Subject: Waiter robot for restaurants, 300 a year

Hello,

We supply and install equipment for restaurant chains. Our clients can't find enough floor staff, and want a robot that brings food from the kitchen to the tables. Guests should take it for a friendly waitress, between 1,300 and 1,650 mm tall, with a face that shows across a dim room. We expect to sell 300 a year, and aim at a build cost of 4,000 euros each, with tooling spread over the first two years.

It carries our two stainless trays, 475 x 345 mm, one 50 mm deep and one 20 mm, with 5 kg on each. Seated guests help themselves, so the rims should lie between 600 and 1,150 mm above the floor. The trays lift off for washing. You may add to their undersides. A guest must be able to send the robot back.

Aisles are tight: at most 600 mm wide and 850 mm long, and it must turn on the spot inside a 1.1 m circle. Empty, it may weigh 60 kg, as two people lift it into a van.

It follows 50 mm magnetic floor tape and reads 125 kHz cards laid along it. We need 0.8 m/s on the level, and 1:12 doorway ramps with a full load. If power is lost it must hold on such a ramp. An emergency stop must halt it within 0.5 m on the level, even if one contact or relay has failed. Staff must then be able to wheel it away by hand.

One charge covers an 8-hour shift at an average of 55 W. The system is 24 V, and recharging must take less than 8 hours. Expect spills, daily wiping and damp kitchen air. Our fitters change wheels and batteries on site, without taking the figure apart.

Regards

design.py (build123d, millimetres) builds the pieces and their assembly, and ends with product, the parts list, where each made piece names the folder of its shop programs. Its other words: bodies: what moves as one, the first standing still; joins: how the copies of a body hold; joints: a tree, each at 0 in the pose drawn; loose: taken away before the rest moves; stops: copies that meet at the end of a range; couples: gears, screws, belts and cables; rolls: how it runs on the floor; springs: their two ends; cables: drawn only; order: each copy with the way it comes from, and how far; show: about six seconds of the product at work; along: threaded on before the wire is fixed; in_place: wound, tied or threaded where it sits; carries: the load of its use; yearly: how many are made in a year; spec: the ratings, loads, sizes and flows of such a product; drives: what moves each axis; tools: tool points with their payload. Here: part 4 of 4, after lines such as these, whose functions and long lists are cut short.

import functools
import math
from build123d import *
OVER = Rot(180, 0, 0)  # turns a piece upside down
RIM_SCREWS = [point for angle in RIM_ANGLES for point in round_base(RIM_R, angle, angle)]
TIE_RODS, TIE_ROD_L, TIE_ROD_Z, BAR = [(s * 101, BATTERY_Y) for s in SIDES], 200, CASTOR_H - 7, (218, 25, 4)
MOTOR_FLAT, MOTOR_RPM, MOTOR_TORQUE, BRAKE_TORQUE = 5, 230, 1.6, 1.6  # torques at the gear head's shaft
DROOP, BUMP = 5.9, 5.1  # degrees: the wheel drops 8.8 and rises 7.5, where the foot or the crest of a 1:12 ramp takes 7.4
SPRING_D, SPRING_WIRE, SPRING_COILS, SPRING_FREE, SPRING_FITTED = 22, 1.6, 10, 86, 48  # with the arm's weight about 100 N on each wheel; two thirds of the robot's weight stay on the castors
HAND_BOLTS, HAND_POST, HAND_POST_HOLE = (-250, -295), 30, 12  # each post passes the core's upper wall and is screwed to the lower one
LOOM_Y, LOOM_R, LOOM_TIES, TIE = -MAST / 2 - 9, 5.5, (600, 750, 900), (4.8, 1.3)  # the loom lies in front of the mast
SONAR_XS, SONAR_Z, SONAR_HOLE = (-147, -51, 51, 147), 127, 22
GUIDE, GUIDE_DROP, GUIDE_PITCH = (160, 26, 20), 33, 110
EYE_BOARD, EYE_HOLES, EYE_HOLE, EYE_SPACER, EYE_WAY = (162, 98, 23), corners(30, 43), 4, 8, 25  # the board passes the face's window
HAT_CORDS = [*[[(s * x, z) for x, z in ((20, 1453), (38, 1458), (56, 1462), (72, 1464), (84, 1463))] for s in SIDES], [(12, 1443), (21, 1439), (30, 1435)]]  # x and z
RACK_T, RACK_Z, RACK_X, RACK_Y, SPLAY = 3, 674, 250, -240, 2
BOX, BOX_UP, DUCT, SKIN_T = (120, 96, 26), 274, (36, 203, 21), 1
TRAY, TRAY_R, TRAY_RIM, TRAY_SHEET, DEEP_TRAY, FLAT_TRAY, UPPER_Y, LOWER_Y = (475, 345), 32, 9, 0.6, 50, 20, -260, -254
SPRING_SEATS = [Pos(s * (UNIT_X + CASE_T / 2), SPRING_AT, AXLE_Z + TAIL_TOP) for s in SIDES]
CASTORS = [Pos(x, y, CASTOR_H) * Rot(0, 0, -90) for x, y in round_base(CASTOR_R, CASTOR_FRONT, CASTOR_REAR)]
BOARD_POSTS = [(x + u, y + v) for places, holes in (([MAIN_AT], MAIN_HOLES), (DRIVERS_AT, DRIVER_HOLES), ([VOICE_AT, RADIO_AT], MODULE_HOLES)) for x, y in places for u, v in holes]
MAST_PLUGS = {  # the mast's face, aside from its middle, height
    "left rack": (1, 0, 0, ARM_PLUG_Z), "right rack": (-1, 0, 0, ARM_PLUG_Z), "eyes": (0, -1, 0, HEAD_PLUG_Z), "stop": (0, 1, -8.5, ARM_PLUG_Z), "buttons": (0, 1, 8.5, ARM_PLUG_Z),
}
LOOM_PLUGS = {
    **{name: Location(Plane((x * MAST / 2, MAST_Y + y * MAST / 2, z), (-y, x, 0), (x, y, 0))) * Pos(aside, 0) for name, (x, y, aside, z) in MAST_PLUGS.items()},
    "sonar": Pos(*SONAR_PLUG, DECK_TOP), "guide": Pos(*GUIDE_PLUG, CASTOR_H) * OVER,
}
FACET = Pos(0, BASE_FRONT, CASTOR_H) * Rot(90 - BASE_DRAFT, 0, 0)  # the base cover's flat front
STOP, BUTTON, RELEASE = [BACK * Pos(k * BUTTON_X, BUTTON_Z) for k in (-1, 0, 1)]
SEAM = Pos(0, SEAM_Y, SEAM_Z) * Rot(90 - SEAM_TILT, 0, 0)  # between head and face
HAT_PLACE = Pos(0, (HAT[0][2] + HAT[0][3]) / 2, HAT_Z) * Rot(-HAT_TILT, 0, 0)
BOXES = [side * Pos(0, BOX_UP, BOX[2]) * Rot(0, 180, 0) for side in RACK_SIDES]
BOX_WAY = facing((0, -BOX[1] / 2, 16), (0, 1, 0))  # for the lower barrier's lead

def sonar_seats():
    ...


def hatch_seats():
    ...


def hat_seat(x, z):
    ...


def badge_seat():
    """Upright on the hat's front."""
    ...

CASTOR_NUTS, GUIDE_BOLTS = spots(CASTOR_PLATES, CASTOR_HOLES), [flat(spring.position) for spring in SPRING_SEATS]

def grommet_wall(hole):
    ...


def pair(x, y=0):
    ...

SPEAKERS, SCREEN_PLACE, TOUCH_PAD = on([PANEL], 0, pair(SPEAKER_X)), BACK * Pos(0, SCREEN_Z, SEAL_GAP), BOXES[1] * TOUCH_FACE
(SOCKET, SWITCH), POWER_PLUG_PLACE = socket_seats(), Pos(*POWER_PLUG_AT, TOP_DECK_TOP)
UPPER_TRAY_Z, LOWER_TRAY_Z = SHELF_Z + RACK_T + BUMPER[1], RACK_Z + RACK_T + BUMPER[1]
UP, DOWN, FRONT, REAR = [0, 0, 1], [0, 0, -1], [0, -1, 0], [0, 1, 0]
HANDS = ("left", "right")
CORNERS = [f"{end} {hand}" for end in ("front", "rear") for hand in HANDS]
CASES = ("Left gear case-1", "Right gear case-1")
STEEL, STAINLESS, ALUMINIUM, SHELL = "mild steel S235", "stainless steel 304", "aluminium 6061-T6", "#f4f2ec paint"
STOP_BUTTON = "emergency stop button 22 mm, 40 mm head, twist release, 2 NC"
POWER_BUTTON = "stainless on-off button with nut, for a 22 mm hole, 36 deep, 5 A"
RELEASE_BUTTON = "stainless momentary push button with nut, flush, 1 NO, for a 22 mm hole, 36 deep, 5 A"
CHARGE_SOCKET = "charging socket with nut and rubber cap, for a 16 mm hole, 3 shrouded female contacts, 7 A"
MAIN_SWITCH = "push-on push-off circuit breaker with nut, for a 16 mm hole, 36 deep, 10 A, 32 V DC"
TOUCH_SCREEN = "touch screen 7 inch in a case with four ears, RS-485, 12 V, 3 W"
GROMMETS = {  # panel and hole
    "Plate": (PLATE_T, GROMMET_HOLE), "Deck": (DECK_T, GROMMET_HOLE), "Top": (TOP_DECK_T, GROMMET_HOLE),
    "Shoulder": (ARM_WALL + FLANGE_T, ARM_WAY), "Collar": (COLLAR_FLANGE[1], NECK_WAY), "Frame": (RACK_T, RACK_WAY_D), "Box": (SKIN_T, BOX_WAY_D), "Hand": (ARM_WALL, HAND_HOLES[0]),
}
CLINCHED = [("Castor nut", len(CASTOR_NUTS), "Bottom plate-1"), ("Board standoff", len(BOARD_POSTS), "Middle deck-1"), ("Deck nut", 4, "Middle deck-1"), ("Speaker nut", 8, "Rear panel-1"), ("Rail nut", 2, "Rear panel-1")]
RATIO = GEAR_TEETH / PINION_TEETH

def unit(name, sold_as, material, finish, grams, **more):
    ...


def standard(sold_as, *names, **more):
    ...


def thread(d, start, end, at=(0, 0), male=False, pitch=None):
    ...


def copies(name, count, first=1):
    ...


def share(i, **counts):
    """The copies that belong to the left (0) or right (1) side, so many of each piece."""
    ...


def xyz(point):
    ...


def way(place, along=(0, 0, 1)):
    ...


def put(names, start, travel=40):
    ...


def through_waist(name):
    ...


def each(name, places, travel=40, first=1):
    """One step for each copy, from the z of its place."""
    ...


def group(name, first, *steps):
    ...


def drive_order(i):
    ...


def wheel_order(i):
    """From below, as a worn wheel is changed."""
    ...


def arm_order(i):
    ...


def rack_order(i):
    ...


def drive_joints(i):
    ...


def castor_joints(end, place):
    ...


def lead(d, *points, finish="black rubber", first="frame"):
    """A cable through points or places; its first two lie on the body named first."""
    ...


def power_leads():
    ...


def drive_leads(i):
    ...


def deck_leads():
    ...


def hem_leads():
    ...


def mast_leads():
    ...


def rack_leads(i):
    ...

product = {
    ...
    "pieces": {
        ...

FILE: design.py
        **unit("Speaker", "speech loudspeaker with a square frame of 52, 8 ohm, 5 W", "steel", "black paint", 110),
        **unit("Guide sensor", "magnetic guide sensor, 16 Hall elements, RS-485, 12 V", "aluminium", "black paint", 140, threads=[thread(3, 0, -10, at) for at in pair(GUIDE_PITCH / 2)]),
        **unit("Card reader", "RFID floor card reader 125 kHz, RS-485, 12 V", "ABS", "black plastic", 95),
        **unit("Ultrasonic sensor", "ultrasonic range sensor 40 kHz, snap-in for a 22 mm hole, RS-485, 12 V", "ABS", "black plastic", 14),
        **{name: entry for head, part in (("light", "emitter"), ("sensor", "receiver, NPN")) for name, entry in unit(f"Tray {head}", f"short through-beam photoelectric {part}, range 1 m, body 11 x 14, nose M8 x 1, 12 V", "brass", "nickel", 8, threads=[thread(8, -RACK_T, 0, male=True, pitch=1)]).items()},
        **unit("Touch pad", "capacitive touch key, self-adhesive, NPN, 12 V", "PC", "black plastic", 5),
        **unit("Touch screen", TOUCH_SCREEN, "ABS", "dark grey plastic", 380), **unit("Touch screen glass", TOUCH_SCREEN, "glass", "black", 70),
        **unit("Emergency stop button body", STOP_BUTTON, "PA6", "black plastic", 14, threads=[thread(22, -13, -0.5, male=True, pitch=1.5)]),
        **unit("Emergency stop button head", STOP_BUTTON, "PA6", "red plastic", 14), **unit("Emergency stop button contacts", STOP_BUTTON, "PA6", "grey plastic", 28),
        **unit("Emergency stop button nut", STOP_BUTTON, "PA6", "grey plastic", 4, threads=[thread(22, -8, -2, pitch=1.5)]),
        **unit("Power button", POWER_BUTTON, "stainless steel", "stainless", 30, threads=[thread(22, -18, 0, male=True, pitch=1)]),
        **unit("Power button nut", POWER_BUTTON, "brass", "nickel", 4, threads=[thread(22, 0, 3, pitch=1)]),
        **unit("Brake release button", RELEASE_BUTTON, "stainless steel", "stainless", 30, threads=[thread(22, -18, 0, male=True, pitch=1)]),
        **unit("Brake release button nut", RELEASE_BUTTON, "brass", "nickel", 4, threads=[thread(22, 0, 3, pitch=1)]),
        **unit("Charge socket", CHARGE_SOCKET, "zinc", "nickel", 10, threads=[thread(16, -14, 0, male=True, pitch=1)]),
        **unit("Charge socket nut", CHARGE_SOCKET, "zinc", "nickel", 3, threads=[thread(16, 0, 3, pitch=1)]), **unit("Charge socket cap", CHARGE_SOCKET, "rubber", "black rubber", 1.2),
        **unit("Main switch", MAIN_SWITCH, "PA6", "black plastic", 14, threads=[thread(16, -14, 0, male=True, pitch=1)]),
        **unit("Main switch nut", MAIN_SWITCH, "brass", "nickel", 3, threads=[thread(16, 0, 3, pitch=1)]),
        **unit("Upper tray", "serving tray 475 x 345 x 50, drawn stainless steel", STAINLESS, "polished stainless", 1050),
        **unit("Lower tray", "serving tray 475 x 345 x 20, drawn stainless steel", STAINLESS, "polished stainless", 880),
        **unit("Scarf", "neckerchief 500 x 500, polyester satin", "fabric", "#c4314b fabric", 25), **unit("Hat pad", "hook-and-loop dot 16 mm, self-adhesive", "fabric", "black fabric", 0.3),
        **unit("Pivot bush", "flanged plain bush 10 x 12 x 10, flange 18, plastic", "acetal", "#d8c45a plastic", 0.8),
        **unit("Gear key", "parallel key DIN6885 A 4 x 4 x 8, steel C45", "steel C45", "steel", 0.9), **unit("Wheel key", "parallel key DIN6885 A 4 x 4 x 20, steel C45", "steel C45", "steel", 2.4),
        **unit("Hand pad", "foam pad 20 x 14 x 4, adhesive on both faces", "foam", "black foam", 0.3), **unit("Cable tie", "nylon cable tie, 4.8 wide, drawn round a square tube and cut off, 220 N", "PA6", "white plastic", 1.7),
        **unit("Loom plug", "in-line plug and socket, latching and coded, up to 5 ways, 3 A, on a self-adhesive base", "PA6", "black plastic", 4),
        **unit("Battery plug", "battery plug and socket, 2 poles, shrouded and polarised, 30 A, on a self-adhesive base", "PA6", "red plastic", 20),
        **unit("Power plug", "in-line power plug and socket, 5 poles, shrouded, latching and polarised, 20 A, on a self-adhesive base", "PA6", "black plastic", 24),
        **unit("Hatch seal", "self-adhesive foam tape 6 x 2, closed-cell EPDM, from the roll", "foam", "black foam", 2), **unit("Screen seal", "self-adhesive foam tape 6 x 2, closed-cell EPDM, from the roll", "foam", "black foam", 1),
        **unit("Droop buffer", "rubber washer M6, 20 x 5, self-adhesive", "rubber", "black rubber", 1.7), **unit("Hem washer", "thick washer DIN7349 M5, 15 x 2, zinc steel", "zinc steel", "zinc steel", 2.4),
        **unit("Hem rubber washer", "rubber washer 9 x 15 x 2, EPDM, 50 Shore A", "rubber", "black rubber", 0.3), **unit("Face washer", "large washer ISO7093 M3, 9 x 0.8, zinc steel", "zinc steel", "zinc steel", 0.35),
        **unit("Tray pin", "weld pin 5 x 12, ISO 13918 UT, stainless steel", STAINLESS, "stainless", 2), **unit("Hand spacer", "round spacer M6 x 15, bore 6.4, outside 10, stainless steel", STAINLESS, "stainless", 5.5),
        **{name: entry for place in ("Eye", "Face") for name, entry in unit(f"{place} rivet nut", "blind rivet nut M3, flat head, sheet 3-4.5, steel", "zinc steel", "zinc steel", 1.1, threads=[thread(3, -7, -10.7)]).items()},
        **{name: entry for place in ("Hem", "Hatch", "Screen", "Neck") for name, entry in unit(f"{place} rivet nut", "blind rivet nut M5, flat head, sheet 3-5.5, steel", "zinc steel", "zinc steel", 2.2, threads=[thread(5, -9, -14.5)]).items()},
        **{name: entry for place, (t, d) in GROMMETS.items() for name, entry in unit(f"{place} grommet", f"rubber grommet, open, for a {d} mm hole, {d} x {d - 2 * grommet_wall(d)}, {t} mm panel", "rubber", "black rubber", round(d / 12, 1)).items()},
        **{name: entry for place, size in (("Box", BOX), ("Duct", DUCT)) for name, entry in unit(f"{place} standoff", f"hexagon standoff M3 x {size[2] - SKIN_T}, female-female, 5.5 across flats, brass", "brass", "brass", 3.6, threads=[thread(3, 0, 8), thread(3, size[2] - SKIN_T, size[2] - SKIN_T - 8)]).items()},
        **unit("Reader spacer", "round spacer M4 x 20, bore 4.3, outside 8, nylon", "PA6", "white plastic", 0.8), **unit("Eye board spacer", f"round spacer M3 x {EYE_SPACER}, bore 3.2, outside 6, nylon", "PA6", "black plastic", 0.2),
        **unit("Hand post", f"hexagon standoff M6 x {HAND_POST}, female-female, 10 across flats, brass", "brass", "brass", 16.5, threads=[thread(6, end, HAND_POST / 2) for end in (0, HAND_POST)]),
        **standard("BEARING 6001", "Bearing outer ring", "Bearing inner ring"), **standard("ISO2338 4x16", "Dowel"), **standard("ISO2338 4x12", "Lug dowel"), **standard("DIN6799 8", "Pivot clip"),
        **standard("STANDOFF M3x10", "Board standoff"), **standard("FOOT 16x5", "Tray bumper", "Battery pad"), **standard(f"ROD M6x{TIE_ROD_L}", "Tie rod"), **standard("ISO4017 M6x100", "Guide bolt"),
        **standard("CLINCH M3", "Speaker nut"), **standard("CLINCH M4", "Deck nut", "Rail nut"), **standard("CLINCH M6", "Castor nut"),
        **standard("ISO4032 M6", "Tie rod nut"), **standard("ISO7040 M6", "Spring nut"), **standard("DIN315 M6", "Battery bar nut"), **standard("ISO7040 M8", "Mast nut"),

        **standard("ISO4026 M5x8", "Pinion screw, thread lock"), **standard("ISO4026 M6x30", "Neck screw"), **standard("ISO4762 M4x20", "Gear cover screw"), **standard("ISO4762 M5x12", "Motor screw"), **standard("ISO4762 M6x16", "Lug screw"),
        **standard("ISO7045 M3x6", "Board screw", "Speaker screw"), **standard("ISO7045 M3x10", "Guide sensor screw"), **standard("ISO7045 M4x40", "Reader screw"),
        **standard("ISO7380 M3x8", "Frame screw", "Box screw", finish="stainless"), **standard("ISO7380 M3x25", "Eye board screw", finish="blackened steel"), **standard("ISO7380 M3x16", "Face screw"), **standard("ISO7380 M4x6", "Panel screw", "Rail screw"),
        **standard("ISO7380 M4x8", "Converter screw", "Flange screw"), **standard("ISO7380 M4x10", "Wheel screw, thread lock"), **standard("ISO7380 M5x20", "Hatch screw", "Screen screw", "Collar screw"), **standard("ISO7380 M5x12", "Torso screw"),
        **standard("ISO7380 M5x30", "Hem screw"), **standard("ISO7380 M6x10", "Castor screw"), **standard("ISO7380 M6x10", "Shelf screw", finish="stainless"), **standard("ISO7380 M6x25", "Hand screw", finish="stainless"),
        **standard("ISO7380 M8x16", "Post screw", "Shoulder screw"), **standard("ISO7380 M8x20", "Mast screw"), **standard("TAPPING 3.5x13", "Nose screw"),
    },
    "bodies": {
        "frame": ["Bottom plate-1"],
        **{f"{hand} swing arm": [CASES[i], *share(i, Gear_cover=1, Gear_cover_screw=4, Dowel=2, Motor_gear_head=1, Motor=1, Motor_screw=4), *[f"{name}-{i + k}" for name in ("Pivot bush", "Bearing outer ring") for k in (1, 3)]] for i, hand in enumerate(HANDS)},
        **{f"{hand} wheel": [*share(i, Axle=1, Gear_key=1, Wheel_gear=1, Wheel_spacer=1, Wheel_key=1, Wheel_centre=1, Wheel_tread=1, Wheel_washer=1), f"Wheel screw, thread lock-{i + 1}", *[f"Bearing inner ring-{i + k}" for k in (1, 3)]] for i, hand in enumerate(HANDS)},
        **{f"{hand} rotor": [*share(i, Motor_shaft=1, Pinion=1), f"Pinion screw, thread lock-{i + 1}"] for i, hand in enumerate(HANDS)},
        **{f"{end} castor {part}": [f"Castor {part}-{k}"] for k, end in enumerate(CORNERS, 1) for part in ("fork", "wheel")},
        "stop button": ["Emergency stop button head-1"],
        "upper tray": ["Upper tray-1", *copies("Tray pin", 4)],
        "lower tray": ["Lower tray-1", *copies("Tray pin", 4, 5)],
    },
    "joins": [
        # Screws that go into metal without a lock nut are set with medium thread lock; those that pass through ABS have a nylon patch instead, as the liquid cracks it. The gears run in grease.
        # MIG welds on the mast and the arm cores, TIG on the rack, stud welds under the trays
        *[[a, b, "weld"] for a, b in (("Mast-1", "Mast foot-1"), ("Mast cap-1", "Mast-1"), ("Shoulder bar-1", "Mast cap-1"), ("Neck tube-1", "Shoulder bar-1"), ("Neck plate-1", "Neck tube-1"))],
        *[[f"{name}-{k}", f"Shoulder pin-{k}", "weld"] for name in ("Arm core", "Shoulder flange") for k in (1, 2)],
        *[[frame, shelf, "weld"] for frame in copies("Side frame", 2) for shelf in ("Lower shelf-1", "Upper shelf-1")],
        *[[pin, ("Upper tray-1", "Lower tray-1")[k // 4], "weld"] for k, pin in enumerate(copies("Tray pin", 8))],
        # Gap-filling methacrylate in the arms' seams
        *[[f"{hand.title()} {half} arm-1", other, "glue"] for k, hand in enumerate(HANDS, 1) for half, other in (("outer", f"{hand.title()} inner arm-1"), ("outer", f"Seam rib-{k}"), ("inner", f"Seam rib-{k}"), ("inner", f"Hand pad-{k}"))],
        *[[f"{name}-{k}", f"{base}-{k}", "glue"] for name, base in (("Hand pad", "Arm core"), ("Battery plug", "Battery")) for k in (1, 2)],
        *[[a, b, "glue"] for a, b in (("Hatch seal-1", "Skirt-1"), ("Screen seal-1", "Torso-1"), ("Loom plug-6", "Middle deck-1"), ("Loom plug-7", "Bottom plate-1"), ("Power plug-1", "Top deck-1"))],
        # Methacrylate in the lap of chin and eye frame over their carrier
        *[[shell, "Face carrier-1", "glue"] for shell in ("Chin-1", "Eye frame-1")],
        *[[a, b, "glue"] for a, b in (("Visor-1", "Eye frame-1"), ("Badge-1", "Hat-1"), ("Hat pad-1", "Head-1"), ("Hat-1", "Hat pad-1"), ("Touch pad-1", "Touch box-1"))],
        *[[bumper, ("Upper shelf-1", "Lower shelf-1")[k // 4], "glue"] for k, bumper in enumerate(copies("Tray bumper", 8))],
        *[[copy, base, "glue"] for name, count, base in (("Battery pad", 8, "Battery tray-1"), ("Droop buffer", 2, "Bottom plate-1"), ("Loom plug", len(MAST_PLUGS), "Mast-1")) for copy in copies(name, count)],
        *[[nut, shell, "crimp"] for place, count, shell in (("Hem", len(RIM_SCREWS), "Skirt-1"), ("Hatch", 4, "Skirt-1"), ("Screen", 4, "Torso-1"), ("Neck", 4, "Head-1"), ("Eye", 4, "Head-1"), ("Face", 4, "Head-1")) for nut in copies(f"{place} rivet nut", count)],
        *[[sensor, "Skirt-1", "snap"] for sensor in copies("Ultrasonic sensor", len(SONAR_XS))],
        # Clinch parts, dowels and bushes are drawn at the size of their holes; as sold they are knurled or oversize
        *[[copy, sheet, "press"] for name, count, sheet in CLINCHED for copy in copies(name, count)],
        *[[tie, "Mast-1", "tie"] for tie in copies("Cable tie", len(LOOM_TIES))],
        *[[device, "Mounting rail-1", "snap"] for device in ("Charge fuse-1", "Fuse-1", "Drive relay-1", "Terminal block-1", *copies("End clamp", 2))],
        *[[copy, CASES[i], "press"] for i in (0, 1) for copy in (*share(i, Dowel=2), f"Pivot bush-{i + 1}", f"Pivot bush-{i + 3}")],
        *[[copy, f"Pivot lug-{i + 1}", "press"] for i in (0, 1) for copy in share(i, Lug_dowel=2)],
        # The bearings are tight on the axle only; their outer rings slide in case and cover, and float 0.2 between the two shoulders.
        # The gear is only a light drive fit (H7/m5): its key carries the torque, and collar and bearing shut it in
        *[[copy, f"Axle-{i + 1}", "press"] for i in (0, 1) for copy in (f"Bearing inner ring-{i + 1}", f"Bearing inner ring-{i + 3}", f"Wheel gear-{i + 1}")],
    ],
    "joints": [
        *drive_joints(0), *drive_joints(1), *[joint for end, place in zip(CORNERS, CASTORS) for joint in castor_joints(end, place)],
        {"name": "stop button", "type": "slide", "on": "frame", "moves": "stop button", "at": xyz(STOP), "axis": FRONT, "range": [0, 5]},
        # The trays lie on rubber pads, with their pins in the shelves' holes, and are lifted off for washing
        {"name": "upper tray", "type": "slide", "on": "frame", "moves": "upper tray", "at": [0, UPPER_Y, UPPER_TRAY_Z], "axis": UP, "range": [0, 200], "loose": True},
        {"name": "lower tray", "type": "slide", "on": "frame", "moves": "lower tray", "at": [0, LOWER_Y, LOWER_TRAY_Z], "axis": UP, "range": [0, 100], "loose": True},
    ],
    "stops": [
        *[{"joint": f"{hand} swing", "at": at, "between": [CASES[i], f"{stop}-{i + 1}"]} for i, hand in enumerate(HANDS) for at, stop in ((-DROOP, "Droop buffer"), (BUMP, "Spring cap"))],
        {"joint": "stop button", "at": 5, "between": ["Emergency stop button head-1", "Emergency stop button body-1"]},
    ],
    "springs": [{"copy": f"Spring-{i + 1}", "from": ["frame", xyz(SPRING_SEATS[i] * Pos(0, 0, SPRING_FITTED))], "to": [f"{hand} swing arm", xyz(SPRING_SEATS[i])]} for i, hand in enumerate(HANDS)],
    "couples": [{"follows": f"{hand} rotor", "drive": f"{hand} wheel", "ratio": -RATIO, "between": share(i, Pinion=1, Wheel_gear=1)} for i, hand in enumerate(HANDS)],
    # Each bridge holds its current to 3.5 A, which sets the peak. In service the controller slows the robot on a ramp, by the encoders and that current, and changes its speed by at most 0.5 m/s2.
    # While the release button on its back is held the brakes lift, and the robot can be wheeled by hand, even when it is stopped or switched off.
    "drives": [{"joint": f"{hand} wheel", "by": share(i, Motor_gear_head=1, Motor_shaft=1), "rated": round(0.97 * MOTOR_TORQUE * RATIO, 1), "peak": 3.8, "speed": round(6 * MOTOR_RPM / RATIO), "brake": True} for i, hand in enumerate(HANDS)],
    "rolls": {"along": FRONT, "wheels": [["left wheel", "Wheel tread-1"], ["right wheel", "Wheel tread-2"], *[[f"{end} castor wheel", f"Castor wheel-{k}"] for k, end in enumerate(CORNERS, 1)]]},
    "tools": [{"on": "Upper tray-1", "at": [0, UPPER_Y, UPPER_TRAY_Z + TRAY_SHEET], "payload_kg": 5}, {"on": "Lower tray-1", "at": [0, LOWER_Y, LOWER_TRAY_Z + TRAY_SHEET], "payload_kg": 5}],
    "carries": [{"on": ["Upper tray-1"], "newtons": 50}, {"on": ["Lower tray-1"], "newtons": 50}],
    "spec": {"grams": 52000, "size": [None, None, 1492], "volts": 24, "watts": 55, "run_hours": 8},
    # 24 V rail: two LiFePO4 batteries in series, 25.6 V, 30 Ah, each with its own BMS (30 A) and plug; fuse 15 A, main switch 10 A.
    # The outside charger is one for LiFePO4 (28.8 V, 5 A, no float; it wakes a BMS that has cut off), and reaches the batteries through a 6 A fuse of its own.
    # The charger's plug ties the socket's third contact to minus; that holds the drive relay off, whatever the controller does, and tells the controller.
    # Standby rail, 24 V, 0.4 A: from the charge fuse, ahead of main fuse, main switch and relay, through the main board and the release button to both brakes' switches.
    # The controller parks the robot at 24 V, before either BMS cuts off, so the brakes can still be lifted; with dead batteries the charger lifts them.
    # Drive rail, 24 V, 7.5 A peak: through the drive relay to the two driver boards, which start softly (4 A); each feeds one motor (2.2 A, 3.5 A peak) and its brake (0.2 A).
    # The stop button has two channels: one contact drops the drive relay, the other opens the line that enables both bridges and lifts both brakes. Either alone stops the robot.
    # 12 V rail, 5 A: the converter, which the power button switches on, feeds the main board; from there relay coil, screen, eyes, guide sensor, card reader, ultrasonic sensors, tray sensors and touch pad.
    # 5 V rail, 1 A: on the main board, for its controller, both encoders and the radio. A second 5 V rail, 2 A, feeds only the voice module and its two speakers (1.25 A peak).
    # Screen, guide sensor, card reader and ultrasonic sensors share one RS-485 bus. Each kind of lead has its own kind of plug on the boards.
    # Two beams cross the rack from the left frame to the right: the upper sees whether the tray is on, the lower a dish on the lower tray.
    # Arms, head and the three buttons unplug on the mast, behind the screen; the skirt's sensors, main switch and charging socket inside the hatch; the guide sensor under the bottom plate.
    "cables": [*power_leads(), *drive_leads(0), *drive_leads(1), *deck_leads(), *hem_leads(), *mast_leads(), *rack_leads(0), *rack_leads(1), *[lead(1.6, *[hat_seat(*point) * Pos(0, 0, 0.8) for point in cord], finish="gold") for cord in HAT_CORDS]],
    "order": [
        {"put": ["Bottom plate-1"]},
        put(copies("Castor nut", len(CASTOR_NUTS)), UP), put("Plate grommet-1", UP), put("Loom plug-7", DOWN),
        *[put(share(i, Castor_plate=1, Castor_fork=1, Castor_wheel=1), DOWN) for i in range(len(CASTORS))], put(copies("Castor screw", len(CASTOR_NUTS)), DOWN, 12),
        *drive_order(0), *drive_order(1), *wheel_order(0), *wheel_order(1),
        put(copies("Reader spacer", 2), DOWN), put("Card reader-1", DOWN), put(copies("Reader screw", 2), DOWN, 50),
        put("Battery tray-1", UP), put(copies("Tie rod", 2), UP), put(copies("Tie rod nut", 2), UP, 200), put(copies("Tie rod nut", 2, 3), DOWN), put(copies("Battery pad", 8), UP),
        *[group(f"battery {k}", f"Battery-{k}", put(f"Battery plug-{k}", UP)) for k in (1, 2)], put("@battery 1", UP, 200), put("@battery 2", UP, 200),
        put("Battery bar-1", UP), put(copies("Battery bar nut", 2), UP),
        put(copies("Lower post", 4), UP), put(copies("Post screw", 4), DOWN),
        group(
            "panel", "Rear panel-1", put([*copies("Speaker nut", 8), *copies("Rail nut", 2)], FRONT), put("Mounting rail-1", REAR), put(copies("Rail screw", 2), REAR),
            put(copies("Speaker", 2), REAR, 50), put(copies("Speaker screw", 8), REAR), *[put(device, REAR, 100) for device in ("End clamp-1", "Terminal block-1", "Drive relay-1", "Fuse-1", "Charge fuse-1", "End clamp-2")],
        ),
        group(
            "electrics", "Middle deck-1", put([*copies("Board standoff", len(BOARD_POSTS)), *copies("Deck nut", 4)], DOWN), put([*copies("Deck grommet", 2), "Loom plug-6"], UP),
            put(["Main board-1", *copies("Driver board", 2), "Voice module-1", "Radio module-1", "Converter-1"], UP), put("@panel", UP),
            put([*copies("Board screw", len(BOARD_POSTS)), *copies("Converter screw", 2), *copies("Panel screw", 2)], UP),
        ),
        put("@electrics", UP), put(copies("Upper post", 4), UP),
        group("mast", "Mast foot-1", put("Mast-1", UP), put("Mast cap-1", UP), put("Shoulder bar-1", UP), put("Neck tube-1", UP), put("Neck plate-1", UP, 60)),
        group("top", "Top deck-1", put(["Top grommet-1", "Power plug-1"], UP), put("@mast", UP), put(copies("Mast screw", 4), UP), put(copies("Mast nut", 4), DOWN)),
        put("@top", UP, 60), put(copies("Post screw", 4, 5), UP),
        *each("Loom plug", [LOOM_PLUGS[name] for name in MAST_PLUGS]), *[{"put": [tie], "in_place": "tied"} for tie in copies("Cable tie", len(LOOM_TIES))],
        group(
            "torso", "Torso-1", put([*copies("Screen rivet nut", 4), "Screen seal-1"], REAR),
            put(["Emergency stop button body-1", "Emergency stop button head-1"], REAR), through_waist("Emergency stop button nut-1"), through_waist("Emergency stop button contacts-1"),
            put("Power button-1", REAR, 50), through_waist("Power button nut-1"), put("Brake release button-1", REAR, 50), through_waist("Brake release button nut-1"),
        ),
        group(
            "skirt", "Skirt-1", put(copies("Hem rivet nut", len(RIM_SCREWS)), DOWN), *each("Hatch rivet nut", hatch_seats()), put("Hatch seal-1", REAR), *each("Ultrasonic sensor", sonar_seats()),
            put(["Charge socket-1", "Charge socket cap-1"], way(SOCKET)), put("Charge socket nut-1", way(SOCKET * OVER)), put("Main switch-1", way(SWITCH), 50), put("Main switch nut-1", way(SWITCH * OVER), 50),
        ),
        put(copies("Hem bush", len(RIM_SCREWS)), UP), put("@skirt", UP, 1250),
        group(
            "base", "Base cover-1", put("Guide sensor-1", way(FACET * OVER)), put(copies("Guide sensor screw", 2), way(FACET)),
            put("Nose guard-1", way(FACET)), put(copies("Nose screw", 2), way(FACET * OVER)),
        ),
        {"put": ["@base"], "path": [[0, 0, -12], [0, 17, -22], [0, 0, -80]]}, put(copies("Hem rubber washer", len(RIM_SCREWS)), DOWN), put(copies("Hem washer", len(RIM_SCREWS)), DOWN), put(copies("Hem screw", len(RIM_SCREWS)), DOWN, 60),
        put("@torso", UP, 400), put(copies("Torso screw", 4), UP),
        *arm_order(0), *arm_order(1), put(copies("Shoulder screw", 6), REAR, 130),
        put(["Touch screen-1", "Touch screen glass-1"], REAR), put(copies("Panel bush", 4, 5), REAR), put(copies("Screen screw", 4), REAR, 50),
        group(
            "head", "Head-1", put(copies("Neck rivet nut", 4), DOWN), put("Neck collar-1", DOWN, 50), put("Collar grommet-1", DOWN), put(copies("Collar screw", 4), DOWN),
            put([*copies("Eye rivet nut", 4), *copies("Face rivet nut", 4)], way(SEAM)),
            group("face", "Face carrier-1", put("Chin-1", way(SEAM)), put("Eye frame-1", way(SEAM))), put("@face", way(SEAM)), put(copies("Face washer", 4), way(SEAM), 80), put(copies("Face screw", 4), way(SEAM), 80),
            put(copies("Eye board spacer", 4), way(SEAM), 80), put("Eye board-1", way(SEAM), 80), put(copies("Eye board screw", 4), way(SEAM), 80), put("Visor-1", way(SEAM), 100),
        ),
        put("@head", UP, 60), put("Neck screw-1", REAR, 60),
        group("sensor box", "Sensor box-1", put("Box grommet-1", way(BOXES[0] * BOX_WAY), 15)),
        group("touch box", "Touch box-1", put("Box grommet-2", way(BOXES[1] * BOX_WAY), 15), put("Touch pad-1", way(TOUCH_PAD * OVER), 15)),
        group(
            "rack", "Lower shelf-1", put("Side frame-1", [1, 0, 0]), put("Upper shelf-1", [-1, 0, 0]), put("Side frame-2", [-1, 0, 0]),
            *rack_order(0), *rack_order(1), put(copies("Tray bumper", 8), UP, 20),
        ),
        put(copies("Hand post", 4), UP), put(copies("Hand spacer", 4), DOWN), put(copies("Hand screw", 4), DOWN), put("@rack", FRONT, 330), put(copies("Shelf screw", 4), UP),
        put("Hatch-1", REAR), *each("Panel bush", hatch_seats()), *each("Hatch screw", hatch_seats()),
        {"put": ["Scarf-1"], "in_place": "tied"},
        put("Hat pad-1", UP), group("hat", "Hat-1", put("Badge-1", way(badge_seat()))), put("@hat", way(HAT_PLACE), 100),
        group("lower tray", "Lower tray-1", put(copies("Tray pin", 4, 5), DOWN)), {"put": ["@lower tray"], "path": [[0, 0, 30], [0, -380, 0]]},
        group("upper tray", "Upper tray-1", put(copies("Tray pin", 4), DOWN)), put("@upper tray", UP, 80),
    ],
    "show": [
        {"light": True, "seconds": 0.5},
        {"move": {"roll": 900}, "seconds": 2},
        {"move": {"left wheel": 1025, "right wheel": 625, **{f"{end} castor swivel": angle for end, angle in zip(CORNERS, (-60, -120, 60, 120))}}, "seconds": 1},
        {"move": {"upper tray": 160}, "seconds": 1},
        {"move": {"upper tray": 0}, "seconds": 1},
        {"move": {"left wheel": 825, "right wheel": 825, **{f"{end} castor swivel": 0 for end in CORNERS}}, "seconds": 1},
    ],
}
